Hello,

Our group studies how a learned controller can pick grips from muscle signals. We need a right prosthetic arm for volunteers who have lost theirs above the elbow: a hand with five moving digits, a wrist, a forearm, an elbow and a short upper-arm cuff. We expect to build 30 a year for our own experiments.

Elbow to fingertip should be 390 to 480 mm, and the whole arm should weigh no more than 1.3 kg. The limb is about 100 mm wide and 82 mm deep in the cuff, and its rounded end reaches 50 mm in. Our prosthetist fits a shoulder harness of 25 mm webbing. It is worn on bare skin.

It must hold a 0.5 kg bottle with the forearm upright or level, and pour from it. Each finger should bend on its own, and the thumb must also swing across to meet the index finger. A free hand should close within 1 s. The wrist turns from palm down to palm up. The elbow bends by at least 100 degrees and stays where it is put, bottle included. The volunteers' other hand is sound.

One battery should last an hour of trials and be changed without tools. We charge with the arm off, from 8.4 V chargers isolated to IEC 60601-1, with 5.5 x 2.1 mm plugs. It should bear splashes, not immersion. Nothing that moves may reach the limb, and one switch must stop everything.

This must be a cheap arm, which we can repair ourselves. We are a prototype workshop with plastic printers and small machine tools. The printers build no higher than 210 mm, and we can't pay for moulds.

Regards

## Design

**What the arm has to carry**

1. The bottle weighs 5 N and sits in the palm, 312 mm from the elbow. With the forearm level that is 5 × 0.312 = 1.6 N m. The forearm's own weight adds about 1.8 N m by estimate, so the elbow must hold 3.4 N m.

2. When the wearer pours, the bottle lies about 35 mm off the wrist's axis: 5 × 0.035 = 0.18 N m.

**Where seven motors go**

3. Each digit gets its own motor, the wrist one and the thumb's swing one. I choose standard metal-geared hobby servos (1.0 N m at stall, 0.35 N m rated), because they are cheap and hold their own gears, driver and position sensor.

4. The digits' servos sit in the forearm and pull braided lines. Five of them in the hand would take most of a palm about 95 mm wide and long, and would leave no room for knuckles and thumb. Moving 275 g some 200 mm further out would also add 0.5 N m at the elbow.

5. Five servos abreast need 100 mm, and the forearm is only 97 mm wide there. So three stand side by side toward the wrist and two toward the elbow. The battery lies at the elbow, where its weight costs least.

**Fingers that close round a bottle**

6. One closing line passes all three joints of a finger, so the outer joints go on closing when the first segment meets the bottle. Torsion springs on the joint pins open the finger. An opening line for each finger would take ten lines through the wrist instead of six. Only the thumb has one.

7. The finger pulley's track has a radius of 7.5 mm. A turn of 175 degrees draws 23 mm of line, and at 400 degrees/s takes 0.44 s.

8. At rated torque the line pulls with 0.35 / 0.0075 = 47 N, of which the liner's friction takes up to a third. Round a bottle that leaves about 0.18 N m at a knuckle, by estimate. At 60 mm from the knuckle, four fingers press with 4 × 0.18 / 0.06 = 12 N. With a friction of 0.3 on fingers and palm, they hold 12 × 0.3 × 2 = 7.2 N against the bottle's 4.9 N. That is a margin of about 1.5, and a friction grip is usually given 2. So rubber pads lie on all three segments of each finger, where a bottle bears, and on the palm below the knuckles. They must reach a friction of 2 × 4.9 / (2 × 12) = 0.41 even on a wet bottle.

9. The thumb stands on a carrier that swings by 100 degrees. There is no room for a motor on its hinge, so a micro servo in the palm turns it through a crank and link. With the thumb fully across the palm these stand nearly in line, which cuts a load's torque on the servo to less than a third.

**A wrist with a hole through it**

10. Six lines and a servo lead must pass the wrist. A hollow rotor with a 10.5 mm bore turns in two 6805 ball bearings. The lines run in PTFE-lined steel liners, so rolling the wrist doesn't pull the fingers.

11. The wrist's servo stands beside the rotor's axis and drives the rotor 1:1 through 22-tooth gears of module 1. It is rated at 0.3 N m here, against the 0.18 N m of pouring.

**An elbow that stays put**

12. A motor for 3.4 N m would need over three times a servo's stall torque. A toothed lock holds only in steps and lets go when released. The other hand is sound, so I use friction.

13. On each side, disc springs press two phenolic linings against steel with 385 N. Four linings at a mean radius of 12.1 mm and a friction of 0.3 hold 4 × 385 × 0.3 × 0.0121 = 5.6 N m. With the forearm upright, a push of 5.6 / 0.312 = 18 N at the palm moves the elbow. To raise it from level, its own weight comes on top: (5.6 + 1.8) / 0.312 = 24 N. A nut under each cap sets the friction.

14. A stop on the pivot block ends the travel at 0 and 110 degrees.

**Keeping the limb safe**

15. A cuff this short can't carry the arm by gripping skin, so it only locates it. The harness carries it by six slots. Two of them are on the side away from the fold: raising the elbow against its friction levers the cuff on the limb, and straps there take these 5.6 N m.

16. A 2.4 mm wall closes the cuff above the limb. The elbow case swings past it with 1.6 mm to spare.

17. Two dry-electrode muscle sensors stand on soft foam in the cuff, so that they follow the muscle. Their leads cross the elbow in loops 80 mm long, where the motion asks for 40.

**Power**

18. All servos stalled draw 6 × 2.5 + 0.7 = 15.7 A at 6 V, and the board up to 0.5 A more. The converter gives 16 A, and 20 A at peak, so the board must end such a stall after 1 s. A rocker switch on the forearm's back, near the wrist, cuts the whole supply.

19. The pack holds 7.4 × 2.6 = 19 Wh. Five digits that hold a grip take 5 × 0.45 × 6 = 13.5 W.

**How the pieces are made**

- Shells, palm, segments, struts and cuff: PETG, filament-printed. At 30 a year no mould pays. Pin holes are reamed.
- Forearm: the cover is 248 mm long and can't stand in the printer. The forearm is therefore split lengthwise into a rear shell, which stands, and a cover, which is printed lying.
- Struts: printed flat, so that the layers run along the load.
- Pulleys, pinion, rotor and thumb link: PA12, powder-printed, which needs no support in grooves and teeth. The rotor's journal is then turned.
- Pins, wrist posts and elbow hubs: stainless 303, turned.
- Pressure plates and linings: laser-cut from stainless sheet and phenolic laminate. The flats of plates and hubs are milled.
- Line adjusters and link bushes: brass, turned. Line sleeve: acetal, turned.
- Joint springs: wound from stainless wire; those in the fingers sit on cut PTFE sleeves.
- Controller board: FR4, to our own layout, with a 32-bit module that reads the muscle sensors and runs the learned controller.
- Rubber pads: cut from self-adhesive sheet, 1 mm thick for the fingers and 1.5 mm for the palm.
- Bought: servos, bearings, disc springs, shims, pack, converter, fuses, switch, sockets, sensors, thermistors, vent meshes and screws.

**Order of assembly**

1. Set the brass inserts, press the hubs into the struts and bond the shims on.
2. Stick foam and sensors into the cuff.
3. Fit the converter, fuse and pack socket to the elbow case, and screw it to the rear shell. Add the switch and charge socket.
4. Build servos, pulleys and line adjusters on their bed, and screw it in.
5. Build the wrist aside and screw it to the shell. Add the board, the pack and its hatch.
6. Screw on the struts, stack the friction parts, set the nuts, fit the caps, and screw the pivot blocks into the cuff.
7. Pin the digits with their springs, stick the rubber pads on fingers and palm, and fit the digits to the palm.
8. Clamp the hand's two posts in the wrist collar.
9. Feed liners and lines through, knot the lines on the pulleys' outer faces and take out the slack with the hollow adjusters. Close the hand's back and the forearm.

For service, two side screws free the forearm cover, and four open the hand.

**Check against the brief**

- Elbow to fingertip, 390 to 480 mm: met, 437 mm.
- Mass, 1.3 kg: missed. My tally is about 1.5 kg, of which the six standard servos alone are 330 g. Lighter servos would have to save the 0.2 kg, at 55 − 200 / 6 = 22 g each, which cheap ones of this torque don't reach. Would you pay for dearer ones, if I find any so light that hold a grip without overheating, or can your trials live with 1.5 kg?
- Limb: met. The bore is 55 mm deep, and at least 100 mm wide up to 37 mm in. The cuff's flats are 85 mm apart, and the electrodes press on an 82 mm limb by about 2 mm each.
- Bare skin: not shown. Cuff, foam and electrodes need proof of skin compatibility to ISO 10993 before anyone wears them.
- Harness: met. The cuff's six slots are 26 mm wide and take the webbing.
- Bottle: elbow met, 5.6 N m against 3.4. At a friction of 0.2 it holds 3.7, too near an estimate: the forearm must be weighed. Wrist 0.3 N m against 0.18, to which the hand's own weight off the axis and the liners' twist must still be added. The grip has a margin of about 1.5 at a friction of 0.3, and of 2 if the rubber pads reach 0.41 even on a wet bottle: to be tested.
- Each finger on its own, thumb to index finger: met, by a servo each and a thumb swing of 90 degrees.
- Closing within 1 s: 0.44 s unloaded; to be tested with springs and liners.
- Palm down to palm up: to be tested. At 1:1 the 180 degrees take the servo's whole travel, with nothing left over. If a servo turns less, the pinion needs more teeth than the rotor.
- Elbow travel, 100 degrees: met, 110.
- One hour: to be tested. A held grip alone gives 19 / 13.5 = 1.4 h, but closing, the wrist and the converter's losses come on top. If it falls short, the pack must grow.
- Battery change without tools: met, two thumb screws.
- Charging: met, through a capped and fused 5.5 x 2.1 socket.
- Splashes: to be tested. The vents have water-repellent mesh, but the seams have no gaskets. Seals for them and for the switch must be added.
- Limb out of reach, one switch: met, by a 2.4 mm wall and a switch ahead of the converter.
- Printer height: met, the rear shell stands 164 mm high. Is your printer's bed long enough for the cover's 248 mm?
- Cheap: not costed; a priced parts list must come before release.
- Own repair: met. Six screws open forearm and hand, and the printed pieces can be printed again, those of PA12 on a powder printer.

Weak spots:

- A fingertip gives only about 1.3 N rated and 4 N at stall, and it is bare plastic.
- A full grip needs power and must be eased after some 10 to 15 minutes, because the servos grow hot. Do your trials ask for longer holds?
- Raising the elbow against its friction levers the cuff on the limb. The harness straps on the side away from the fold take these 5.6 N m. How hard they then draw the cuff onto the limb's end is for the prosthetist to test.
- The elbow has up to 0.9 degrees of lost motion.

The model that follows doesn't yet have the seals, nor lighter servos, which wait for your answer on the weight. Please let volunteers wear the arm only with the prosthetist until pads and straps are tried out.

design.py (build123d, millimetres) builds the pieces and their assembly, and ends with product, the parts list, where each made piece names the folder of its shop programs. Its other words: bodies: what moves as one, the first standing still; joins: how the copies of a body hold; joints: a tree, each at 0 in the pose drawn; stops: copies that meet at the end of a range; loops: pins that close a linkage; couples: gears, screws, belts and cables; springs: their two ends; cables: drawn only; order: each copy with the way it comes from, and how far; show: about six seconds of the product at work; stands: false if it is held, hung or bolted down; mounted: what a wall, door or bench holds; yearly: how many are made in a year; spec: the ratings, loads, sizes and flows of such a product; drives: what moves each axis; tools: tool points with their payload. Part 1 of 4:

FILE: design.py
"""Printed myoelectric arm: five tendon-driven digits, thumb swing, wrist roll and a friction elbow."""

import math
from collections import namedtuple
from functools import cache

from build123d import *


# ---------------------------------------------------------------- fits and fasteners
GAP = 0.3  # between printed faces that move or meet at a seam
LEAD = 0.4  # lead-in chamfer
WALL = 2.4
M3_CLEAR, M3_SINK, M3_INSERT = 3.4, 6.9, 4.0
PILOT, SMALL_PILOT = 2.3, 1.75  # for tapping screws 2.9 and 2.2

# ---------------------------------------------------------------- the arm's skin
# Height, half width, half depth
ARM = [(0, 57, 52), (18, 55.5, 51), (44, 52.5, 49), (76, 49.5, 46.5), (85, 47.5, 45.5), (100, 42.5, 43.5), (113, 35, 42), (128, 32, 41),
       (137, 32.5, 41), (160, 37.5, 41.5), (184, 44, 42), (195, 47, 42), (207, 49.5, 42), (227, 48.5, 42), (260, 47, 41.5), (285, 44.5, 40.5),
       (298, 42, 39.5), (320, 37, 35.5)]
ARM_FULLNESS = 2.2
# The raised teardrop: height, half width, width of its flank, rise
TEARDROP = [(40, 1.5, 2, 0), (124, 1.5, 2, 0), (142, 6, 2, 0.9), (168, 10.5, 2, 1.4), (202, 15.5, 2.5, 1.8), (228, 22, 3, 2), (241, 23, 3.5, 2),
            (255, 18.5, 5, 1.8), (268, 8, 7, 1.1), (282, 2, 6, 0), (300, 2, 6, 0)]
TAIL_R, TAIL_Z, TAIL_BACK = 44, 93.5, -20  # the cover's round tail, and where its edge passes the blocks
SEAM_Y = 1  # between cover and rear shell
FLOOR_Z, FLOOR, SHELL_TOP = 134, 3, 298
VENT, VENT_PITCH, VENT_ROWS = (30, 2.4), 6, (178, 228)  # behind the servos
VENT_MESH, VENT_LANDS = (31, 0.3, 36), (35.8, 37)  # a water-repellent mesh, and the flat that it sticks on inside each row
COVER_SCREW_X, COVER_SCREW_Y, COVER_SCREW_Z = 49.2, -4.5, 207

# ---------------------------------------------------------------- cuff and elbow
CUFF_TOP, CUFF_WALL = 82.5, 3
SOCKET_END = [(-60, 33.5), (-37, 58), (10, 58), (60, 35.5)]  # seen from the side: the wall that shuts the limb off from the moving forearm
REAR_SCOOP = [(40.5, 8), (42.5, 18), (46, 28), (54, 42), (66, 55), (83, 67)]  # room for the folded forearm: height and half angle
HORN_TRIM = [(-21.7, 82.6), (-28.8, 75), (-35.4, 68)]  # blunts the edges beside the tail
LUG_X, LUG_W, LUG_H, STRAP_W = 57.2, 33, 17.5, 26
STRAP_ANGLES = (0, 56, 124, 180, 236, 304)  # a slot in each lug, and for the shoulder harness two on the side to which the forearm folds and two on the other, clear of the sensors' rims
FOOT_LINE = 0.3  # a fine line runs round the foot at the lugs' top
ELBOW_Z, ELBOW_RANGE = 108, 110
STRUT_IN, STRUT_OUT, STRUT_R = 31, 41.5, 14.5
WEDGE_OUT, WEDGE_HALF, WEDGE_Z0, WEDGE_Z1 = 43.5, 16, 136, 185
STRUT_BLEND = [(137, 1.6), (146, 1.6), (157, 1.6), (168, 1.4), (176, 0.5)]  # height and width
STRUT_SCREWS, STRUT_SCREW_X, PAD_IN = (148, 174), 38, 25
BLOCK_IN, BLOCK_OUT, BLOCK_R, BLOCK_EDGE = 42.5, 52.5, 18.5, 2.5
TANG_IN, TANG_OUT, TANG_W, TANG_Z, TANG_SCREW_X = 39, 44.5, 26, 52, 47.9  # the block's tang inside the cuff
TANG_SCREWS = [(y, z) for y in (-7.5, 7.5) for z in (56.5, 76)]
LEAD_EYE = (36.7, 64, 70)  # its bore's x, and the heights of its ends
STOP_IN, STOP_HALF, HEEL_TOE = 34, 13, 12  # the stop under the strut's end, and how far the heel lies on it
CAP_D, CAP_OUT = 19.5, 58
# The friction stack, outward from the strut: shim, disc, the block's web, disc, plate, three springs, nut
DISC_D, DISC_T, DISC_BORE, WEB_T, PLATE_T, STACK_ROOM_D = 28, BLOCK_IN - STRUT_OUT, 20, 2.5, 2.5, 29
SHIM_T, SPIGOT_D = 0.5, DISC_BORE - GAP  # DIN 988; spigots on strut and web centre shim and discs
PLATE_X = BLOCK_IN + WEB_T + DISC_T
SPRINGS, SPRING_D, SPRING_T, SPRING_H = 3, 20, 0.6, 0.85  # each is 1.3 high when free, and presses with 385 N as fitted
HUB_HEX, HUB_HEAD, HUB_BORE, HUB_PLAY, HUB_FLATS, HUB_THREAD, HUB_TAP = 19, 5, 12, 0.1, 9, 8, 8
HUB_FLATS_FROM, HUB_SHOULDER, HUB_L, HUB_HOLLOW = 14, 16.7, 25, (8, 11)
HUB_TIGHT, FLATS_PLAY, FLATS_CUTTER = 0.08, 0.06, 2  # the press fit of head and seat in the strut, and the plate's milled fit on the flats
# Flat muscle sensors over biceps and triceps stand on soft foam, with their electrodes 3.6 proud of two broad flats of the bore.
# The flats are set to the wearer's arm, which presses each sensor back by about 2, so that it follows the muscle
SENSOR, SENSOR_FOAM, SENSOR_Y, SENSOR_Z = (18, 3, 27), (18, 5, 27), 42.5, 22.5
SENSOR_RIM = 1.2  # a ramped rim guides the sensor and leads the skin over it
SENSOR_SEAT, SENSOR_MID = SENSOR_Y + SENSOR_FOAM[1], SENSOR_Y - SENSOR[1] / 2

# ---------------------------------------------------------------- elbow case and electrics
CASE_A, CASE_B, CASE_BACK, CASE_Z, CASE_FRONT = 30, 39.5, 33, 66, -14
HATCH_SCREW, HATCH_TOP, LEAD_WAY, LEAD_RISE = (24, 2), 85, (26.5, 20.5, 90), 40
CASE_SCREW, CHIN_HALF, CHIN_TOP, RAIL_X, RAIL_GAP = (21, 17.5), 28.4, 116, (16.5, 18.8), (104, 123)
CHIN_TRIM = [(-21.3, CHIN_TOP), (-32, 97), (-34.9, 85), (-37.4, CASE_Z + WALL)]  # blunts the cheeks' edges
PACK, PACK_Y = (37, 19, 68), 2
FOAM, FOAM_FITTED = (28, 14, 3), 2
PACK_TOP = CASE_Z + WALL + FOAM_FITTED + PACK[2]
PACK_BACK = PACK_Y + PACK[1] / 2
CONVERTER, CONVERTER_AT = (21, 13, 50), (-5.5, 108.8)
FUSE, FUSE_AT = (10, 12, 30), (11, 117)
XT30, XT30_AT, XT30_GRIP, XT30_NOSE = (10.2, 5.2, 12), (11, 20, 91), 8, (8.6, 3.6, 6)  # the pack's socket, XT30
XT30_TIGHT = 0.04  # the grip of its split pins
KNOB_D, KNOB_H, KNOB_SCREW_L = 12, 2.5, 8  # the hatch's screws, DIN 653
SWITCH_ANGLE, SWITCH_Z, SWITCH_SUNK, SWITCH_DEEP = 37, 264.5, 1, 17.1  # behind the thumb's side of the forearm, free at every angle of the elbow
JACK_ANGLE, JACK_Z, JACK_D, JACK_DEEP, JACK_BORE, JACK_FLANGE = 148, 264.5, 8, 13, 5.6, (10, 2)  # the charge socket, 5.5 x 2.1, behind the other side
CHARGE_FUSE = (7, 3, 5)
BOARD_W, BOARD_H, BOARD_T, BOARD_Y, BOARD_Z = 51, 60, 1.6, -11, 102.5
BOARD_HOLES = [(x, y) for x in (-22.3, 22.3) for y in (-26.5, 26.5)]
SERVO_SOCKETS = [(-12, 25.5), (0, 25.5), (12, 25.5), (-17.7, 16.5), (-5.9, 16.5), (5.9, 16.5), (17.7, 16.5)]
SENSOR_SOCKETS = [(-19, -17), (19, -17)]
POWER_PINS, PROBE_SOCKET = (-22.3, 5.2), (19, -7.5)
POWER_MOUTH, POWER_BODY, POWER_PITCH, POWER_HOLE = 13.1, 9, 5, 1.9  # XT30PW: it lies on the board, with its mouth toward the middle
PROBE, PROBE_X = (5, 1.6, 12), 19  # a thermistor over the motor of each standard servo

# ---------------------------------------------------------------- servos, bed and pulleys
# Standard hobby servo, from its shaft and the underside of its tabs
SERVO_L, SERVO_W, SERVO_NOSE, SERVO_UNDER, SERVO_OVER, SERVO_TAB = 40.5, 20, 10.25, 27, 10, 2.5
SERVO_HOLES, TAB_HOLE, TAB_SLIT = [(x, y) for x in (-14.5, 34.5) for y in (-5, 5)], 4.5, 1.3
SERVO_SCREWS = [(x, math.copysign(5.7 if x < 0 else 4.4, y)) for x, y in SERVO_HOLES]  # at the holes' sides, which locates the servo; wide apart beside the lead's notch
TAB_SCREW_D, TAB_SCREW_L, TAB_COLLAR = 2.9, 9.5, (7.5, 0.7)  # DIN 968
BOOT_L, BOOT_W, BOOT_H, BOOT_Z = 3, 5, 3.5, 4 - SERVO_UNDER  # the lead's strain relief
HORN_Z, HORN_T, HORN_L, HORN_W, HORN_HUB = 16.5, 2.2, 16, 5, 9
SPLINE_TOP, SPLINE_TAP, HORN_DEEP = 15.9, 6, 4  # MG996R: 42.9 high over its spline, 45.7 over the horn
UPPER_Z, UPPER_Y, UPPER_PITCH = 228.25, 0, 21  # three toward the wrist, side by side
LOWER_Z, LOWER_Y, LOWER_PITCH = 172.75, -8.5, 23  # two toward the elbow, nearer the cover
BED_BACK, BED_HALF, BED_RAIL, BED_Z0, BED_STEP, BED_Z1 = 7, 39.5, 24.6, 144, 199.8, 264
BED_SCREWS = [(x, z) for x in (-35.5, 35.5) for z in (215, 242)]
BED_FOOT_Z, BED_SCREW_L, BED_WALL = 148, 25, 7.2
BED_WALL_FACE = [(35.5, -23), (31.5, -27.2), (14, -34.5)]
CHEEK_IN, CHEEK_Y = 31, -12
GUIDE_T, GUIDE_FOOT, GUIDE_X, GUIDE_FRONT, GUIDE_Z = 7, 3.5, 35.5, -32.5, 197
GUIDE_FACE = [(GUIDE_X - 3.1, -24), (GUIDE_X - 11.6, GUIDE_FRONT)]
PULLEY_CHEEK, TRACK_W, TRACK_RIM, PULLEY_SEAT, SINGLE_H = 3, 1.6, 1, 6.5, 7
PULLEY_H = 2 * PULLEY_CHEEK + 2 * TRACK_W + TRACK_RIM
TRACK_Z = (PULLEY_CHEEK + TRACK_W / 2, PULLEY_H - PULLEY_CHEEK - TRACK_W / 2)  # the closing line's height, and the opening line's
FINGER_TRACKS, THUMB_TRACKS = (7.5,), (6.1, 8.1)  # the radii at which they lie; only the thumb has an opening line
KNOT_ANGLES = (180, 45)
LINE_SIDES = {"little": (1,), "ring": (1,), "middle": (1,), "index": (-1,), "thumb": (-1, 1)}  # each closing line leaves its pulley toward the arm's middle
LINE_D, EYE_D, CHANNEL_D, LINER_D = 1.0, 1.6, 2.0, 2.4
FERRULE_D, FERRULE_L, FERRULE_SEAT = 3.2, 4, 3.4
ADJUSTER_THREAD, ADJUSTER_L, ADJUSTER_OUT, ADJUSTER_HEX, ADJUSTER_HEAD = 4, 10, 2, 5.5, 5
ADJUSTER_BORE, ADJUSTER_SOCKET, ADJUSTER_INSERT = 1.6, 2.5, 6
LEAD_D, CORE_D, SHEATHED_D = 2.0, 1.2, 2.8

# ---------------------------------------------------------------- wrist
RING_TOP, LIP_Z = 320, 290
ROLL_RANGE = 180  # with the elbow bent: from palm down, through the handshake, to palm up
# Three tongues of the ring reach down into the shell; two button-head screws hold each on a pad, 10 and 18 under the rim
RING_SCREW_X, RING_SCREW_Y, RING_SCREW_Z, RING_FLAT, TONGUE_Z = 40.2, 10, (280, 288), 36.5, 275
RING_BACK_SCREW, RING_BACK_FLAT, TONGUE_T, SIDE_TONGUE, BACK_TONGUE = 39, 35.5, 5.2, (1, 15), (-10, 10)
BEARING_BORE, BEARING_D, BEARING_W, BEARING_Z = 25, 37, 7, 304  # two 6805
BEARING_TOP = BEARING_Z + 2 * BEARING_W
RACE_D, SHOULDER_BORE, HOUSING_D, RETAINER_D, RETAINER_T, RETAINER_R = 28.6, 34, 52, 50, 2.5, 22.2
RETAINER_ANGLES = (0, 125, 242)  # clear of the pinion
MODULE, TEETH, BACKLASH, GEAR_Z, GEAR_W = 1, 22, 0.3, 291.5, 9.5
PINION_SKIRT, PINION_SEAT, PINION_CLEAR = 3, 4.5, 2  # it clears the retainer even on a taller horn
PINION_X = 10
PINION_Y = math.sqrt((MODULE * TEETH) ** 2 - PINION_X ** 2)
ROTOR_TOP, SOCKET_TOP, ROTOR_BORE, ROTOR_FLAT = 328, 328.5, 10.5, 10
BELL_D, BELL_L = 15.5, 10  # the rotor's mouth, in which the liners straighten
COLLAR = [(320.5, 36.5, 32), (352.5, 29, 24.5)]
COLLAR_Z, COLLAR_TOP, COLLAR_EDGE = COLLAR[0][0], COLLAR[1][0], 3
COLLAR_TAPER, COLLAR_STRIP, STRIP_NUB = 13.3, (1.2, 4, 27), 0.6  # the strip's rise, half width and height; the rise of the nub at its foot
COLLAR_SCREWS = [(2.5, -8.8), (-2.5, 8.8)]
CROSS_Y, CROSS_Z, CROSS_SEAT = 22, 332.5, 15.5
POST_X, POST_D, POST_PLAY = 12.5, 8, 0.1
POST_L, POST_IN_PALM, POST_SCREW_UP = 20, 15, 8.5
POST_GROOVE_Z, POST_GROOVE_W, POST_GROOVE_D = -15, 3.4, 6
SLEEVE_D, SLEEVE_L = 12.6, 9

# ---------------------------------------------------------------- palm
# Height, left and right edge, depth in front and behind, fullness
PALM = [(357.5, -22.5, 33, 8.5, 12, 3.5), (361, -25, 36, 10.5, 13, 3.5), (371, -30, 42, 11.5, 14.5, 3.5), (389, -34.5, 49.5, 11, 15.5, 3.8),
        (405, -37.5, 54, 10.5, 15.5, 4.2), (412, -38.5, 55, 10.5, 15.5, 4.6), (420, -39, 54, 10.5, 15, 4.8), (430, -40, 53.5, 10, 14, 5),
        (438, -41, 54.5, 8.5, 13, 6), (447, -42, 55, 8, 12.5, 6), (456, -42.5, 55.5, 8, 12.5, 6)]
HEEL_Z = PALM[0][0]
BALL_AT, BALL_R, BALL_SLOPE, BALL_RISE = (52, 368), 55, 17, 7  # the ball of the thumb
PAD_AT, PAD_SPREAD, PAD_RISE = (-20, 382), (13, 26), 2.2  # the pad under the little finger
WEBS = [(-20.3, 443.8), (4.3, 447.3), (31.5, 448.5)]  # the dips between the fingers
VALLEY_W, VALLEY_L, VALLEY_DEPTH, WEB_R = 4.5, 24, 1.8, 12
ARCH_X, ARCH_Z, ARCH_R, ARCH_EAR = 19, 444.2, 190, 6.8  # the line of the knuckles
BACK_Y, HOLLOW_Y = 9, -7
HOLLOW = [(-6.3, 369), (6.3, 369), (6.3, 374.5), (13, 385), (36, 402), (43, 416), (47, 427.5), (30, 430), (8, 430), (-14, 426), (-33, 423), (-29, 398), (-23, 384), (-6.3, 374.5)]
LID = [(-19, 360.3), (26, 360.3), (49, 408), (49.5, 431), (44.5, 433), (47, 460), (-36, 460), (-30.5, 429), (-35.3, 425), (-31.5, 397), (-25.5, 373)]
BACK_SCREWS = [(-19, 431), (31, 435), (-20.5, 373), (21, 365.5)]
BACK_SCREW_Y, CHANNEL_L = 12.6, 14.5
PALM_PAD, PALM_PAD_AT = (32, 1.5, 14), (2, -9.9, 418)  # a rubber pad, and the middle of its pocket's floor
LID_HOLLOW, LID_DEEP = [(-15, 378), (12, 378), (32, 405), (38, 425), (-23, 421), (-22, 398)], 3.2

# ---------------------------------------------------------------- fingers
Finger = namedtuple("Finger", "first second tip width tongue pin")
SIZES = {"Little": Finger(28, 23.5, 25.5, 17, 10.5, 16), "Finger": Finger(32, 27, 35, 19, 12, 18), "Middle": Finger(33.5, 29, 38.5, 20, 12, 18)}
# Size, knuckle x and z, splay; ring and index finger share their pieces
FINGERS = {"little": ("Little", -31.7, 438, -12.5), "ring": ("Finger", -7.8, 441, -6.5), "middle": ("Middle", 17.3, 444.5, 0), "index": ("Finger", 45.2, 442.4, 8.5)}
# Swing; then from the pin: the tongue's end, the fork's floor, the ears' end, the tongue's shoulder, the window's end.
# The middle joint's fork is 1 deeper behind the tongue's end than the others
Hinge = namedtuple("Hinge", "swing reach floor ear shoulder window")
KNUCKLE, MID_JOINT, END_JOINT = Hinge(90, 7, 7.3, ARCH_EAR, 9.5, 5), Hinge(90, 7, 8.3, 6.8, 7.1, 3.2), Hinge(70, 4.5, 4.8, 6, 8.8, 5.2)
FINGER_FRONT, FINGER_FLAT = 6.3, 0.72  # pin to palm side; the flat back as a share of the radius
EAR_EDGE = 0.5  # a fork's ears end blunt on the palm side
# Rubber pads where a bottle bears: thickness, width, where they start on the three segments, and length by size
GRIP_T, GRIP_W, GRIP_Z, GRIP_L = 1, 7, (11.5, 8, 6), {"Little": 6.5, "Finger": 11, "Middle": 13}
CLOSING_Y, PALM_LINE_Y = -3.4, -4.8  # the line in a finger, and where it leaves the palm
MOUTH_R, MOUTH_ANGLE = 2, 60  # the line slides over this radius at each end of a channel
# Torsion springs on the pins: wire, coil radius, turns, degrees by which each is wound up as fitted, degrees by which its joint is bent, long leg,
# width of its window, diameter of the sleeve that centres it on its pin
Spring = namedtuple("Spring", "wire r turns preload bent leg window sleeve")
SHORT_LEG, LONG_LEG = 4.6, 11.5  # one lies in the tongue, the other in a hole in the fork's floor
COIL_GAP, COIL_CLEAR, COIL_ROOM, ARBOR_L = 0.05, 0.65, 7.3, 7  # behind a narrow window the coil's room widens
LEG_SWEEP = 1.5  # from this far past the pin the long leg swings through the window, which is as wide as the coil's room there
KNUCKLE_SPRING, JOINT_SPRING = Spring(0.65, 3.1, 9, 75, 0, LONG_LEG, COIL_ROOM, 5), Spring(0.65, 2.55, 9, 35, 0, LONG_LEG, 5.6, 4)
FINGERTIP = [(15, 1), (8, 0.88), (4, 0.67), (1.5, 0.45), (0, 0.24)]  # distance from the end, share of the radius
PIN_HOLE, PIN_D, PIN_HEAD_D, PIN_HEAD, PIN_END_PLAY, PIN_CHAMFER = 3, 2.9, 4.2, 1.4, 0.2, 0.3
PIN_THREAD, PIN_TAP, PIN_DRILL = 2, 5, 6.5
KNUCKLE_PIN_L, KNUCKLE_SEAT, PRESS_D, PRESS_L = 19, 9.4, 3.03, 2.4

# ---------------------------------------------------------------- thumb
SWING_AT, SWING_LEAN, SWING_POSE, SWING_RANGE = (30.3, -6, 364), 22, 10, 100
POCKET_WALL, POCKET_L, NOTCH = -4, 50, (-11.5, 17.5, 33)  # the stepped cut-out in the palm
BARREL_R, CARRIER_T, CARRIER_MID = 3.6, 22, 6.4
CARRIER = [(-4, 0.4), (5.5, 0.4), (17.5, 19.5), (27.3, 26), (27.3, 27.6), (16.8, 26.8), (13.8, 47.5), (-4, 47.5)]
FLUTES, FLUTE_D = [((14.6, 25), (11.6, 46)), ((13.2, 24.5), (10.8, 42)), ((11.8, 24), (10.2, 36)), ((1.5, 6), (12, 22.7))], 0.8  # fine ribs run between them, along the front's outer edges
LINE_GATE, GATE_LINES = (19, 26.2), (24.5, 21.9)  # where the lines cross the hinge, and the heights at which the closing and the opening one go on
LINER_BAY_Y, LINER_BAY_Z = 2.5, 12  # back and floor of the bay under the micro servo's tab, in which the liners bow clear of the swung carrier
SWING_SEAT, SWING_PIN_TOP = -5, 54.5  # the lower pin's head and the upper pin's end
KEEPER_ANGLE, KEEPER_SEAT = 75, 8  # the screw under the upper pin
THUMB_AT, THUMB_LEAN, THUMB_FIRST, THUMB_TIP, THUMB_POSE = (19.4, 37.6), 33, 31, 40.5, 22
THUMB_TILT = 20  # out of the palm's plane, so that a swing of 90 sets it against the index finger, and one of 100 between index and middle finger
THUMB_R, THUMB_BACK, THUMB_TONGUE, THUMB_PIN, THUMB_EAR = 11.5, 9.6, 12, 18, 5
THUMB_JOINT, THUMB_BASE_RANGE = Hinge(80, THUMB_BACK, 11, 8.7, 9, SHORT_LEG + LEAD), (-16.5, 43.5)
# The open thumb's heel lies on a ramped stop in the carrier's fork, beside the closing line's eye. The base's tongue is cut back to a hub in front of the heel
THUMB_HEEL_Y, THUMB_HUB_R, THUMB_RELIEF_Z = -1, 4.5, 1.5
THUMB_STOP_X, THUMB_STOP = 2.4, [(THUMB_HEEL_Y, -11), (THUMB_HEEL_Y, -THUMB_HUB_R - GAP), (-3.5, -THUMB_HUB_R - GAP), (-7.5, -11)]
THUMB_PROFILE = [(11.2, 19.5), (10.5, 27), (8, 33.5), (4.6, 38.5), (2, THUMB_TIP)]  # radius and height
THUMB_PADS, THUMB_FLANKS = [(11, 19.5), (12.3, 20.5), (11.3, 27), (7.6, 34)], (-7, 9)  # pad and nail stand proud of the tip, in front of and behind its flanks
THUMB_BOSS, THUMB_SEAM = (7, 0.2), (9.5, 29, 0.6)  # the rim round the end joint's pin: diameter and rise; the line across the tip's flanks: radius, height and width
THUMB_LINE_Y, WRAP_X = -6.5, 1.5
THUMB_SPRING, THUMB_SPRING_X = Spring(0.5, 2.6, 6, 50, THUMB_POSE, 14.5, 4, None), -4.05  # in the rear side of each tongue
MICRO_AT, MICRO_L, MICRO_W, MICRO_NOSE, MICRO_UNDER, MICRO_OVER, MICRO_TAB = (-17, 3.5, 26.5), 23, 12.2, 6, 18.5, 4, 4.7
MICRO_CAP, MICRO_SPARE = 10, 1  # MG90S: 28.5 high over its gear case, 34 over the horn; room under its case
CRANK_R, CRANK_Z, LINK_T, LINK_EYE = 6.5, 15.5, 2.5, 6
LINK_BUSH_D, LINK_BUSH_BORE, LINK_BUSH_L, LINK_BUSH_FLANGE = 3.2, 2.3, 3.1, (4.6, 0.5)
LINK_L, LUG_R, LUG_ANGLE = 16.3, 8, 146
LINK_Z = MICRO_AT[2] - CRANK_Z - GAP - LINK_T

CUT, KEEP = Mode.SUBTRACT, Mode.INTERSECT
ON_BASE = (Align.CENTER, Align.CENTER, Align.MIN)
SIDES = (-1, 1)


# ---------------------------------------------------------------- features
def block(x, y, z, mode=Mode.ADD):
    """A box between two values on each axis."""
    with Locations([(sum(x) / 2, sum(y) / 2, sum(z) / 2)]):
        Box(abs(x[1] - x[0]), abs(y[1] - y[0]), abs(z[1] - z[0]), mode=mode)


def peg(at, way, d, length, mode=Mode.ADD):
    with Locations(Plane(at, z_dir=way)):
        Cylinder(d / 2, length, align=ON_BASE, mode=mode)


def hole(at, way, d, depth, mouth=0.0):
    """A hole that starts at a point; mouth is the diameter of its countersink or lead-in."""
    peg(at, way, d, depth, CUT)
    if mouth:
        with Locations(Plane(at, z_dir=way)):
            Cone(mouth / 2, d / 2, (mouth - d) / 2, align=ON_BASE, mode=CUT)


def sunk_hole(at, way, depth):
    """For a countersunk M3 screw whose head lies at a point under a curved face."""
    hole(at, way, M3_CLEAR, depth, M3_SINK - 0.2)
    hole(at, -Vector(way), M3_SINK, 8)


def insert_hole(at, way, depth=6):
    hole(at, way, M3_INSERT, depth)


def prism(plane, points, depth, mode=Mode.ADD, both=False, radius=0, grow=0):
    with BuildSketch(plane) as outline:
        Polygon(*points, align=None)
        if radius:
            fillet(outline.vertices(), radius)
        if grow:
            offset(amount=grow)
    extrude(outline.sketch, amount=depth, dir=plane.z_dir, both=both, mode=mode)


def turned(points, mode=Mode.ADD):
    """A half section of radii and heights, revolved about Z."""
    with BuildSketch(Plane.XZ) as half:
        Polygon(*points, align=None)
    revolve(half.sketch, Axis.Z, mode=mode)


def tunnel(points):
    """A way for a line in the middle plane of a segment, through points (y, z)."""
    with BuildSketch(Plane.YZ) as way:
        for a, b in zip(points, points[1:]):
            SlotCenterPoint(((a[0] + b[0]) / 2, (a[1] + b[1]) / 2), b, CHANNEL_D)
    extrude(way.sketch, amount=CHANNEL_D / 2, both=True, mode=CUT)


def polar(r, degrees):
    return r * math.cos(math.radians(degrees)), r * math.sin(math.radians(degrees))


def mirrored(half):
    return half + [(-x, y) for x, y in half[::-1]]


def ease(t):
    t = min(max(t, 0), 1)
    return t * t * (3 - 2 * t)


def sizes_at(rows, z):
    """A table's sizes at a height, on smooth curves that never overshoot its rows."""
    k = min(max(sum(row[0] <= z for row in rows) - 1, 0), len(rows) - 2)
    step = rows[k + 1][0] - rows[k][0]
    t = (z - rows[k][0]) / step

    def rate(i, column):
        i = min(max(i, 0), len(rows) - 2)
        return (rows[i + 1][column] - rows[i][column]) / (rows[i + 1][0] - rows[i][0])

    def slope(i, column):
        p, q = rate(i - 1, column), rate(i, column)
        return 2 * p * q / (p + q) if p * q > 0 else 0

    return [(1 + 2 * t) * (1 - t) ** 2 * rows[k][c] + t * t * (3 - 2 * t) * rows[k + 1][c] + step * t * (1 - t) * ((1 - t) * slope(k, c) - t * slope(k + 1, c))
            for c in range(1, len(rows[0]))]


def levels(z0, z1, step):
    count = max(round((z1 - z0) / step), 1)
    return [z0 + (z1 - z0) * k / count for k in range(count + 1)]


def closed_section(points, z):
    with BuildSketch(Plane.XY.offset(z)) as section:
        with BuildLine():
            add(Edge.make_spline(points, periodic=True, parameters=list(range(len(points) + 1))))
        make_face()
    return section.sketch


def oval_point(a, b, degrees):
    c, s = polar(1, degrees)
    r = (abs(c) ** ARM_FULLNESS + abs(s) ** ARM_FULLNESS) ** (-1 / ARM_FULLNESS)
    return a * r * c, b * r * s


def oval(a, b, z):
    return closed_section([oval_point(a, b, 90 + 15 * k) for k in range(24)], z)


def arm_size(z, wall=0.0):
    """Half width and half depth of the arm, or of the room inside a wall."""
    return [v - wall * math.hypot(1, (over - under) / 8) for v, under, over in zip(sizes_at(ARM, z), sizes_at(ARM, z - 4), sizes_at(ARM, z + 4))]


@cache
def arm_body(z0, z1, wall=0.0):
    with BuildPart() as body:
        loft([oval(*arm_size(z, wall), z) for z in levels(z0, z1, 7)])
    return body.part


def cover_section(z):
    """The cover's front at a height: side, flank, teardrop, flank, side."""
    (a, b), (half, flank, rise) = arm_size(z), sizes_at(TEARDROP, z)

    def point(degrees):
        x, y = oval_point(a, b, degrees - 90)
        return Vector(x, y - rise * math.sin(math.pi / 2 * min(max((half + flank - abs(x)) / flank, 0), 1)), z)

    inner, outer = (math.degrees(math.atan2(x / a, (1 - (x / a) ** ARM_FULLNESS) ** (1 / ARM_FULLNESS))) for x in (half, half + flank))
    breaks, edges = [-100, -outer, -inner, inner, outer, 100], []
    for start, end, count in zip(breaks, breaks[1:], (7, 2, 4, 2, 7)):
        step = (end - start) / count
        ways = [(point(start + step / 1000) - point(start)) * 1000, (point(end) - point(end - step / 1000)) * 1000]
        edges.append(Edge.make_spline([point(start + step * k) for k in range(count + 1)], ways, parameters=list(range(count + 1)), scale=False))
    return Wire([*edges, Edge.make_line(point(100), point(-100))])


def palm_rise(x, z):
    """What the ball of the thumb, the pad and the valleys add to the palm's front."""
    ball = BALL_RISE * ease((BALL_R - math.dist((x, z), BALL_AT)) / BALL_SLOPE) * (0.45 + 0.55 * ease((z - HEEL_Z + 2) / 12))
    pad = PAD_RISE * math.exp(-((x - PAD_AT[0]) / PAD_SPREAD[0]) ** 2 - ((z - PAD_AT[1]) / PAD_SPREAD[1]) ** 2)
    valleys = sum(VALLEY_DEPTH * math.exp(-((x - wx) / VALLEY_W) ** 2) * ease((z - wz + VALLEY_L) / (VALLEY_L / 2)) for wx, wz in WEBS)
    return ball + pad - valleys


def palm_section(z):
    left, right, front, back, fullness = sizes_at(PALM, z)
    points = []
    for degrees in [*range(90, 180, 9), *range(180, 360, 4), *range(360, 450, 9)]:
        c, s = polar(1, degrees)
        x, full = (left + right) / 2 + c * (right - left) / 2, max(1 - abs(c) ** fullness, 0) ** (1 / fullness)
        points.append((x, back * full if s > 0 else -(front + palm_rise(x, z)) * full))
    return closed_section(points, z)


def gear_outline(z, turn):
    """Involute teeth at 20 degrees; the first one points along turn."""
    pitch = MODULE * TEETH / 2
    base, root, tip = pitch * math.cos(math.radians(20)), pitch - 1.25 * MODULE, pitch + MODULE

    def half(r):
        roll = math.acos(min(base / r, 1))
        return math.degrees((math.pi * MODULE - BACKLASH) / (4 * pitch) + math.tan(math.radians(20)) - math.radians(20) - math.tan(roll) + roll)

    with BuildSketch(Plane.XY.offset(z)) as gear:
        with BuildLine():
            for k in range(TEETH):
                at, on = turn + 360 * k / TEETH, turn + 360 * (k + 1) / TEETH
                for side in SIDES:
                    Line(polar(root, at + side * half(base)), polar(base, at + side * half(base)))
                    ThreePointArc(*[polar(r, at + side * half(r)) for r in (base, pitch, tip)])
                Line(polar(tip, at - half(tip)), polar(tip, at + half(tip)))
                Line(polar(root, at + half(base)), polar(root, on - half(base)))
        make_face()
    return gear.sketch


# ---------------------------------------------------------------- where things stand
def facing(at, way):
    """The place of a screw, insert or pin whose +Z points along way."""
    return Plane(at, z_dir=way).location


def side_turn(side):
    return Rot(0, 0, 90 - 90 * side)


def knuckle(finger):
    _, x, z, splay = FINGERS[finger]
    return Pos(x, 0, z) * Rot(0, splay, 0)


def segments(finger):
    size = SIZES[FINGERS[finger][0]]
    return [knuckle(finger) * Pos(0, 0, z) for z in (0, size.first, size.first + size.second)]


def bed_place(x, y, z, shaft_up):
    """A servo whose middle lies at x and z, with its tabs on y and its shaft toward the cover."""
    off = SERVO_L / 2 - SERVO_NOSE
    return Plane((x, y, z + shaft_up * off), x_dir=(0, 0, -shaft_up), z_dir=(0, -1, 0)).location


SERVOS = {"little": bed_place(-UPPER_PITCH, UPPER_Y, UPPER_Z, -1), "ring": bed_place(-LOWER_PITCH / 2, LOWER_Y, LOWER_Z, 1), "middle": bed_place(0, UPPER_Y, UPPER_Z, -1),
          "index": bed_place(LOWER_PITCH / 2, LOWER_Y, LOWER_Z, 1), "thumb": bed_place(UPPER_PITCH, UPPER_Y, UPPER_Z, -1)}
WRIST_SERVO = Pos(PINION_X, PINION_Y, BEARING_Z - RETAINER_T - PINION_CLEAR - GEAR_W + PINION_SKIRT - HORN_Z) * Rot(0, 0, 180)
MESH_ANGLE = math.degrees(math.atan2(PINION_Y, PINION_X))
SWING = Pos(SWING_AT) * Rot(0, SWING_LEAN, 0)
CARRIER_PLACE = SWING * Rot(0, 0, -SWING_POSE)
THUMB_IN_CARRIER = Pos(THUMB_AT[0], CARRIER_MID, THUMB_AT[1]) * Rot(0, THUMB_LEAN, 0) * Rot(THUMB_TILT, 0, 0) * Rot(0, 0, -90)
THUMB_FORK = THUMB_IN_CARRIER * Rot(THUMB_LEAN, 0, 0)
BASE_SPRING = Rot(-THUMB_POSE, 0, 0) * Pos(THUMB_SPRING_X, 0, 0)
TIP_SPRING = Pos(THUMB_SPRING_X, 0, THUMB_FIRST)
THUMB_PLACE = CARRIER_PLACE * THUMB_IN_CARRIER
THUMB_TIP_PLACE = THUMB_PLACE * Pos(0, 0, THUMB_FIRST) * Rot(THUMB_POSE, 0, 0)
MICRO_PLACE = SWING * Pos(MICRO_AT) * Rot(0, 180, 0)
LUG = polar(LUG_R, LUG_ANGLE)


def linkage(swing):
    """The lug's place, and the angles of link and crank, in the frame of the thumb's hinge."""
    lug, shaft = Vector(polar(LUG_R, LUG_ANGLE - swing)), Vector(MICRO_AT[:2])
    span = lug - shaft
    crank = math.degrees(math.atan2(span.Y, span.X) + math.acos((span.length ** 2 + CRANK_R ** 2 - LINK_L ** 2) / (2 * span.length * CRANK_R)))
    link = shaft + Vector(polar(CRANK_R, crank)) - lug
    return lug, math.degrees(math.atan2(link.Y, link.X)), crank


LUG_AT, LINK_ANGLE, CRANK_ANGLE = linkage(SWING_POSE)
LINK_PLACE = SWING * Pos(LUG_AT.X, LUG_AT.Y, LINK_Z) * Rot(0, 0, LINK_ANGLE)
COVER_PLACE = Plane((0, SEAM_Y, 0), x_dir=(0, 0, 1), z_dir=(0, -1, 0)).location
PULLEYS = {digit: Plane((place * Pos(0, 0, HORN_Z)).position, x_dir=(0, 0, 1), z_dir=(0, -1, 0)).location for digit, place in SERVOS.items()}


def skin_place(degrees, z):
    """A place on the arm's skin, with Z outward and X up the arm."""
    def at(turn, rise):
        return Vector(*oval_point(*arm_size(z + rise), degrees + turn), z + rise)

    level = at(10, 0) - at(-10, 0)
    out = level.cross(at(0, 10) - at(0, -10))
    return Plane(at(0, 0), x_dir=out.cross(level), z_dir=out).location


SWITCH_PLACE = skin_place(SWITCH_ANGLE, SWITCH_Z) * Pos(0, 0, -SWITCH_SUNK)
JACK_PLACE = skin_place(JACK_ANGLE, JACK_Z) * Pos(0, 0, -SWITCH_SUNK)
BOARD_PLACE = Pos(0, BOARD_Y, BOARD_Z) * Rot(90, 0, 0)
POWER_PLACE = BOARD_PLACE * Plane((POWER_PINS[0] + POWER_MOUTH, POWER_PINS[1], BOARD_T + XT30[1] / 2), x_dir=(0, 1, 0), z_dir=(-1, 0, 0)).location
KEEPER_PLACE = facing((*polar(KEEPER_SEAT, KEEPER_ANGLE), SWING_PIN_TOP - KNUCKLE_PIN_L - 1.3), (*polar(1, KEEPER_ANGLE), 0))


def spot(place, x=0.0, y=0.0, z=0.0):
    return (place * Pos(x, y, z)).position


def heading(place, x, y, z):
    return spot(place, x, y, z) - place.position


def round_ring(x, y):
    """The places of the wrist ring's screws or inserts: at x on both sides, and at y behind."""
    return [place for z in RING_SCREW_Z for place in (*[facing((side * x, RING_SCREW_Y, z), (side, 0, 0)) for side in SIDES], facing((0, y, z), (0, 1, 0)))]


def tracks(digit):
    return THUMB_TRACKS if digit == "thumb" else FINGER_TRACKS


def line_start(digit, job):
    """Where a line leaves its pulley: job 0 closes, job 1 opens."""
    return spot(PULLEYS[digit], z=TRACK_Z[job]) + Vector(tracks(digit)[job] * LINE_SIDES[digit][job], 0, 0)


# ---------------------------------------------------------------- cuff and elbow
def make_cuff():
    side_view = [(-60, -20), *SOCKET_END, (60, -20)]
    with BuildPart() as socket:
        prism(Plane.YZ, side_view, 70, both=True, radius=12)
    with BuildPart() as limb:
        prism(Plane.YZ, side_view, 75, both=True, radius=12, grow=-WALL)
        prism(Plane.YZ, mirrored([(SENSOR_Y + 8, -2), (SENSOR_Y, 6), (SENSOR_Y, CUFF_TOP)]), 80, KEEP, both=True)
    with BuildPart() as rim:
        for y, grow in ((SENSOR_Y - SENSOR_RIM, 1.2), (SENSOR_Y + GAP, 2.9)):
            with BuildSketch(Plane.XZ.offset(-y)), Locations((0, SENSOR_Z)):
                Rectangle(SENSOR[0] + 2 * grow, SENSOR[2] + 2 * grow)
        loft()
    with BuildPart() as room:
        bore = arm_body(-1, CUFF_TOP + 1, CUFF_WALL)
        add(bore - socket.part)
        fillet(room.faces().filter_by(GeomType.BSPLINE)[0].edges().filter_by(lambda edge: edge.bounding_box().max.Z < CUFF_TOP), WALL)
        add(bore & limb.part)
        boss = [(TANG_IN + 1, 90), (TANG_IN + 1, SOCKET_END[1][1]), (TANG_IN - 2, SOCKET_END[1][1]), (TANG_IN - 2, TANG_Z - 2), (60, TANG_Z - 25), (60, 90)]
        for side in SIDES:
            prism(Plane.XZ, [(side * x, z) for x, z in boss], TANG_W / 2 + 3.5, CUT, both=True)
    with BuildPart() as scoops:
        peg((0, -TANG_W / 2 - 3.5, TAIL_Z), (0, -1, 0), 2 * (TAIL_R + GAP), 70)
        for z, angle in REAR_SCOOP:
            with BuildSketch(Plane.XY.offset(z)):
                Polygon(*mirrored([polar(20, 90 - angle), polar(70, 90 - angle), (polar(70, 90 - angle)[0], 80)]), align=None)
        loft()
        add(socket.part, mode=CUT)
    with BuildPart() as cuff:
        add(arm_body(0, CUFF_TOP))
        outer, inner = (oval(*arm_size(LUG_H, wall), LUG_H) for wall in (-1, FOOT_LINE))
        extrude(outer - inner, amount=FOOT_LINE, dir=(0, 0, 1), mode=CUT)
        # Strap lugs at the foot
        with BuildSketch():
            RectangleRounded(2 * LUG_X, LUG_W, 1.5)
        extrude(amount=LUG_H)
        add(room.part, mode=CUT)
        add(scoops.part, mode=CUT)
        prism(Plane.YZ, [*HORN_TRIM, (-50, HORN_TRIM[0][1])], 60, CUT, both=True)
        for angle in STRAP_ANGLES:
            with Locations(Rot(0, 0, angle)):
                block((40, 60), (-STRAP_W / 2, STRAP_W / 2), (LUG_H / 2 - 1.5, LUG_H / 2 + 1.5), CUT)
        for side in SIDES:
            with Locations(side_turn(side)):
                add(rim.part)
                block((TANG_IN - 0.2, TANG_OUT), (-TANG_W / 2 - 0.2, TANG_W / 2 + 0.2), (TANG_Z - 1, 90), CUT)
                block((TANG_IN - 3, TANG_IN), (-3, 3), (TANG_Z - 1, 90), CUT)  # drains the tang's pocket and airs the socket
                for y, z in TANG_SCREWS:
                    sunk_hole((TANG_SCREW_X, y, z), (-1, 0, 0), 6)
                # Pocket of a muscle sensor, and the groove for its lead
                wide, high, groove = SENSOR[0] / 2 + GAP, SENSOR[2] / 2 + GAP, LEAD_D + 2 * GAP
                block((-wide, wide), (SENSOR_Y - 2, SENSOR_SEAT), (SENSOR_Z - high, SENSOR_Z + high), CUT)
                block((-groove / 2, groove / 2), (SENSOR_Y - GAP, SENSOR_Y + groove), (SENSOR_Z, TANG_Z), CUT)
                block((-groove / 2, groove / 2), (SENSOR_Y - 2, SENSOR_Y), (SENSOR_Z, SENSOR_Z + high + 3), CUT)
    return cuff.part


def stop_roof(y):
    """The height of the stop's top under the axis; the strut's edge lies on it at the end of the range."""
    along, across = polar(1, ELBOW_RANGE - 90)
    return -(STRUT_R + y * across) / along


def make_pivot_block():
    """About the elbow's axis, which is X."""
    foot = CUFF_TOP - ELBOW_Z
    with BuildPart() as piece:
        with BuildSketch(Plane.YZ.offset(BLOCK_IN)) as outline:
            Circle(BLOCK_R)
            Rectangle(2 * BLOCK_R, -foot, align=(Align.CENTER, Align.MAX))
            fillet(outline.vertices().group_by(Axis.Y)[0], 4)
        extrude(amount=BLOCK_OUT - BLOCK_IN)
        fillet(piece.faces().sort_by(Axis.X)[-1].edges(), BLOCK_EDGE)
        block((TANG_IN, TANG_OUT), (-TANG_W / 2, TANG_W / 2), (TANG_Z - ELBOW_Z, foot + 1))
        prism(Plane.YZ.offset(STOP_IN), [(0, stop_roof(0)), *mirrored([(STOP_HALF, stop_roof(STOP_HALF)), (STOP_HALF, foot)])], BLOCK_IN - STOP_IN)
        hole((BLOCK_OUT, 0, 0), (-1, 0, 0), STACK_ROOM_D, BLOCK_OUT - BLOCK_IN - WEB_T)
        peg((BLOCK_IN - GAP, 0, 0), (1, 0, 0), SPIGOT_D, WEB_T + 2 * GAP)
        hole((BLOCK_IN - GAP, 0, 0), (1, 0, 0), HUB_BORE, WEB_T + 2 * GAP, HUB_BORE + 2 * GAP)
        for y, z in TANG_SCREWS:
            insert_hole((TANG_IN, y, z - ELBOW_Z), (1, 0, 0), TANG_OUT - TANG_IN)
        x, low, high = LEAD_EYE  # a sensor's lead is tied in this eye
        block((x - 3, TANG_IN), (-3.2, 3.2), (low - ELBOW_Z, high - ELBOW_Z))
        hole((x, 0, low - ELBOW_Z), (0, 0, 1), 3, high - low)
    return piece.part


@cache
def make_right_strut():
    """About the elbow's axis, which is X."""
    with BuildPart() as strut:
        with BuildSketch(Plane.YZ.offset(STRUT_IN)):
            Circle(STRUT_R)
            Rectangle(2 * STRUT_R, WEDGE_Z0 - ELBOW_Z, align=(Align.CENTER, Align.MIN))
            # This heel lies on the block's stop when the arm is straight
            Polygon((0, 0), (-STRUT_R, 0), (-STRUT_R, stop_roof(HEEL_TOE)), (-HEEL_TOE, stop_roof(HEEL_TOE)), polar(STRUT_R, ELBOW_RANGE - 180), align=None)
        extrude(amount=STRUT_OUT - STRUT_IN)
        wedge = [(STRUT_IN, WEDGE_HALF), (STRUT_OUT - 0.6, WEDGE_HALF), (STRUT_OUT + 0.2, WEDGE_HALF - 0.8), (WEDGE_OUT, WEDGE_HALF / 2)]
        chamfer(strut.faces().sort_by(Axis.X)[-1].edges().filter_by(Axis.Z), 0.5)
        prism(Plane.XY.offset(WEDGE_Z0 - ELBOW_Z), wedge + [(x, -y) for x, y in wedge[::-1]], WEDGE_Z1 - WEDGE_Z0)
        # A blend runs up its front, along the cover's edge
        for z, wide in STRUT_BLEND:
            a, b = arm_size(z)
            edge = a * (1 - (WEDGE_HALF / b) ** ARM_FULLNESS) ** (1 / ARM_FULLNESS) + 3 * GAP
            with BuildSketch(Plane.XY.offset(z - ELBOW_Z)), Locations((edge, -WEDGE_HALF)):
                Polygon((0, GAP), (0, -wide), (wide + GAP, GAP), align=None)
        loft()
        # Seat of the shim, and pocket for the hub's head
        with BuildSketch(Plane.YZ.offset(STRUT_OUT)):
            Circle(STRUT_R + GAP)
            Rectangle(4 * STRUT_R, 2 * STRUT_R, align=(Align.CENTER, Align.MAX))
            Circle(SPIGOT_D / 2, mode=CUT)
        extrude(amount=-SHIM_T, mode=CUT)
        with BuildSketch(Plane.YZ.offset(STRUT_IN)):
            RegularPolygon((HUB_HEX - HUB_TIGHT) / 2, 6, major_radius=False)
        extrude(amount=HUB_HEAD, mode=CUT)
        hole((STRUT_IN + HUB_HEAD, 0, 0), (1, 0, 0), HUB_BORE, 10, HUB_BORE + 2 * LEAD)
        for z in STRUT_SCREWS:
            hole((STRUT_IN, 0, z - ELBOW_Z), (1, 0, 0), M3_CLEAR, 10)
            hole((STRUT_SCREW_X, 0, z - ELBOW_Z), (1, 0, 0), 6.4, 10)
    return strut.part


def make_left_strut():
    with BuildPart() as strut:
        add(make_right_strut())
        mirror(about=Plane.YZ, mode=Mode.REPLACE)
    return strut.part


def make_pivot_cap():
    """Screwed to the hub's end, with a flange that closes the block; z = 0 is the block's face."""
    high, roof, bore, flange = CAP_OUT - BLOCK_OUT, STRUT_IN + HUB_L - BLOCK_OUT, 8.3, STACK_ROOM_D / 2 - LEAD
    with BuildPart() as cap:
        turned([(0, high), (CAP_D / 2 - 0.6, high), (CAP_D / 2, high - 0.6), (CAP_D / 2, 0), (flange, 0), (flange, -1.2), (bore, -1.2), (bore, roof), (0, roof)])
        sunk_hole((0, 0, high), (0, 0, -1), 5)
    return cap.part


HUB_LEAD = [(HUB_HEX / 2 + 1.7, HUB_HEAD - 1.2), (HUB_HEX / 2 - LEAD, HUB_HEAD)]  # leads the head into its pocket

def hub_profile():
    """From the head's underside to the thread's end."""
    seat, r, thread, seat_end = (HUB_BORE + HUB_TIGHT) / 2, (HUB_BORE - HUB_PLAY) / 2, HUB_THREAD / 2, STRUT_OUT - STRUT_IN
    return [(seat, HUB_HEAD), (seat, seat_end - 1), (r, seat_end), (r, HUB_SHOULDER - GAP), (r - GAP, HUB_SHOULDER),
            (thread - 0.7, HUB_SHOULDER), (thread - 0.7, HUB_SHOULDER + 1.5), (thread, HUB_SHOULDER + 1.5), (thread, HUB_L - 0.6), (thread - 0.6, HUB_L)]


def make_pivot_hub():
    """The elbow's axle. Head and seat are pressed into the strut and its flats carry the plate, so that no friction turns the nut"""
    with BuildPart() as hub:
        with BuildSketch():
            RegularPolygon(HUB_HEX / 2, 6, major_radius=False)
        extrude(amount=HUB_HEAD)
        turned([(0, 0), (HUB_LEAD[0][0], 0), *HUB_LEAD, (0, HUB_HEAD)], KEEP)
        turned([(0, HUB_HEAD), *hub_profile(), (0, HUB_L)])
        for side in SIDES:
            block((-10, 10), (side * HUB_FLATS / 2, side * 10), (HUB_FLATS_FROM, HUB_L), CUT)
        hole((0, 0, HUB_L), (0, 0, -1), 3, HUB_TAP)
        hole((0, 0, HUB_L), (0, 0, -1), 2.5, HUB_TAP + 1.5)
        hole((0, 0, 0), (0, 0, 1), *HUB_HOLLOW)
    return hub.part


PLATE_BORE, PLATE_FLATS = HUB_BORE + 0.2, HUB_FLATS + FLATS_PLAY
FLATS_L = math.sqrt(HUB_BORE ** 2 - HUB_FLATS ** 2)


def make_pressure_plate():
    """The cutter that finishes its flats runs out at their ends"""
    with BuildPart() as plate:
        with BuildSketch():
            Circle(DISC_D / 2)
            with BuildSketch(mode=CUT):
                Circle(PLATE_BORE / 2)
                Rectangle(DISC_D, PLATE_FLATS, mode=KEEP)
            with Locations([(0, side * (PLATE_FLATS - FLATS_CUTTER) / 2) for side in SIDES]):
                SlotCenterToCenter(FLATS_L, FLATS_CUTTER, mode=CUT)
        extrude(amount=PLATE_T)
    return plate.part


def make_friction_disc():
    return make_tube(DISC_D, DISC_BORE, 0, DISC_T)


# ---------------------------------------------------------------- forearm
def make_forearm_cover():
    with BuildPart() as cover:
        add(Solid.make_loft([cover_section(z) for z in levels(TAIL_Z - TAIL_R - 2, SHELL_TOP - GAP, 6)]))
        add(arm_body(TAIL_Z - TAIL_R - 4, SHELL_TOP + 2, WALL), mode=CUT)
        # Its edge runs along the seam, round the struts and in front of the blocks
        notch = -WEDGE_HALF - GAP
        prism(Plane.YZ, [(SEAM_Y, 310), (SEAM_Y, WEDGE_Z1 + GAP), (notch, WEDGE_Z1 + GAP), (notch, ELBOW_Z + 2), (TAIL_BACK, ELBOW_Z - 12), (TAIL_BACK, 40), (60, 40), (60, 310)], 60, CUT, both=True)
        with BuildSketch(Plane.XZ):
            with Locations((0, TAIL_Z)):
                Rectangle(140, 60, align=(Align.CENTER, Align.MAX))
                Circle(TAIL_R - GAP, mode=CUT)
        extrude(amount=70, mode=CUT)
        for side in SIDES:
            at = (side * COVER_SCREW_X, COVER_SCREW_Y, COVER_SCREW_Z)
            hole(at, (-side, 0, 0), M3_CLEAR, 5)
            hole(at, (side, 0, 0), 6.2, 3)
    with BuildPart() as lying:  # on its seam, with its length along X
        add(COVER_PLACE.inverse() * cover.part)
    return lying.part


BED_SCREW_SEATS = [*[(x, CHEEK_Y, z) for x, z in BED_SCREWS], (0, LOWER_Y, BED_FOOT_Z)]


def ring_pad(flat):
    """The section of the shell's pad behind a tongue of the ring, on its corbel."""
    return [(flat + 0.1, SHELL_TOP + 7), (flat + 0.1, TONGUE_Z), (flat + 10, TONGUE_Z - 10), (flat + 10, SHELL_TOP + 7)]


def make_rear_shell():
    """The spine of the forearm"""
    with BuildPart() as room:
        add(arm_body(FLOOR_Z + FLOOR, SHELL_TOP + 2, WALL))
        for side in SIDES:
            block((side * PAD_IN, side * 60), (-20, WEDGE_HALF + WALL), (FLOOR_Z, WEDGE_Z1 + WALL), CUT)
            prism(Plane.XZ, [(side * x, z) for x, z in ring_pad(RING_FLAT)], -SIDE_TONGUE[1] - 1, CUT)
        prism(Plane.YZ, ring_pad(RING_BACK_FLAT), 7, CUT, both=True)
        for y, z in zip(VENT_LANDS, VENT_ROWS):
            high = VENT_MESH[2] / 2 + 0.5
            prism(Plane.YZ, [(y, z + high), (y, z - high), (y + 6, z - high - 6), (y + 6, z + high)], VENT_MESH[0] / 2 + 0.5, CUT, both=True)
        for x, z in BED_SCREWS:  # ledges for the bed, on corbels
            out = math.copysign(1, x)
            prism(Plane.XZ.offset(-BED_BACK), [(x - out * 3.7, z + 4), (x - out * 3.7, z - 4), (x + out * 16, z - 23.7), (x + out * 16, z + 4)], -10, CUT)
        prism(Plane.YZ, [(BED_BACK, BED_FOOT_Z + 3.7), (BED_BACK, BED_FOOT_Z - 3.7), (BED_BACK + 5, BED_FOOT_Z - 8.7), (BED_BACK + 5, FLOOR_Z), (45, FLOOR_Z), (45, BED_FOOT_Z + 3.7)], 3.5, CUT, both=True)
        prism(Plane(SWITCH_PLACE * Plane.XZ.location), mirrored([(17, 2), (12, -WALL)]), 9.5, CUT, both=True)  # a flat panel for the switch
        prism(Plane(JACK_PLACE * Plane.XZ.location), mirrored([(13, 2), (8, -WALL)]), 8, CUT, both=True)  # and one for the charge socket
    with BuildPart() as tabs:  # they reach inside the cover for its screws
        for side in SIDES:
            prism(Plane.YZ.offset(side * 40), [(COVER_SCREW_Y - 4.5, COVER_SCREW_Z + 4.5), (COVER_SCREW_Y - 4.5, COVER_SCREW_Z - 4), (SEAM_Y + 5, COVER_SCREW_Z - 19), (SEAM_Y + 5, COVER_SCREW_Z + 4.5)], side * 15)
    with BuildPart() as shell:
        add(arm_body(FLOOR_Z, SHELL_TOP))
        add(room.part - tabs.part, mode=CUT)
        block((-60, 60), (-60, SEAM_Y + 0.1), (FLOOR_Z - 1, 310), CUT)
        add(tabs.part & arm_body(180, 222, WALL + 0.1))
        for side in SIDES:
            block((side * PAD_IN, side * STRUT_IN), (CASE_FRONT, SEAM_Y + 1), (FLOOR_Z, WEDGE_Z1))
            block((side * STRUT_IN, side * 60), (-20, WEDGE_HALF + 0.2), (FLOOR_Z - 1, WEDGE_Z1 + 0.2), CUT)
            for z in STRUT_SCREWS:
                insert_hole((side * STRUT_IN, 0, z), (-side, 0, 0), STRUT_IN - PAD_IN)
            insert_hole((side * 48, COVER_SCREW_Y, COVER_SCREW_Z), (-side, 0, 0), 9)
            hole((side * CASE_SCREW[0], CASE_SCREW[1], FLOOR_Z), (0, 0, 1), M3_CLEAR, FLOOR + 1)
            block((side * 4, side * 16), (0, 28), (FLOOR_Z - 1, FLOOR_Z + FLOOR + 1), CUT)  # for the supply's leads
        block((-PAD_IN, PAD_IN), (0, PACK_Y + PACK[1] / 2 + 0.5), (FLOOR_Z - 1, FLOOR_Z + FLOOR + 2), CUT)
        for x, y, z in BED_SCREW_SEATS:
            hole((x, BED_BACK, z), (0, 1, 0), PILOT, y + BED_SCREW_L - BED_BACK + 2, 3)
        for place in round_ring(RING_SCREW_X, RING_BACK_SCREW):
            with Locations(place):
                hole((0, 0, 0), (0, 0, -1), M3_CLEAR, 5)
                hole((0, 0, 0), (0, 0, 1), 6.2, 8)
        with Locations(JACK_PLACE):
            hole((0, 0, 0), (0, 0, -1), JACK_D + 0.2, 5)
            hole((0, 0, 0), (0, 0, 1), JACK_FLANGE[0] + 2, 5)
        with Locations(SWITCH_PLACE):  # rocker switch cut-out 19 x 13
            block((-11.5, 11.5), (-12, 12), (0, 5), CUT)
            block((-9.6, 9.6), (-6.45, 6.45), (-5, 1), CUT)
        with BuildSketch(Plane.XZ.offset(-30)):
            with Locations([(0, z) for z in VENT_ROWS]), GridLocations(VENT_PITCH, 0, 5, 1):
                SlotOverall(*VENT, rotation=90)
        extrude(amount=-20, mode=CUT)
    return shell.part


def lead_way(side):
    """Where a sensor's lead enters the case, and its direction."""
    (x, y, z), (along, up) = LEAD_WAY, polar(1, LEAD_RISE)
    return Vector(side * x, y, z), Vector(-side * along, 0, up)


def hatch_outline(gap):
    """Seen from the side: the case's floor and its lower back."""
    return [(-60, CASE_Z - 1), (-60, CASE_Z + WALL), (PACK_BACK + gap, CASE_Z + WALL), (PACK_BACK + gap, HATCH_TOP - gap), (60, HATCH_TOP - gap), (60, CASE_Z - 1)]
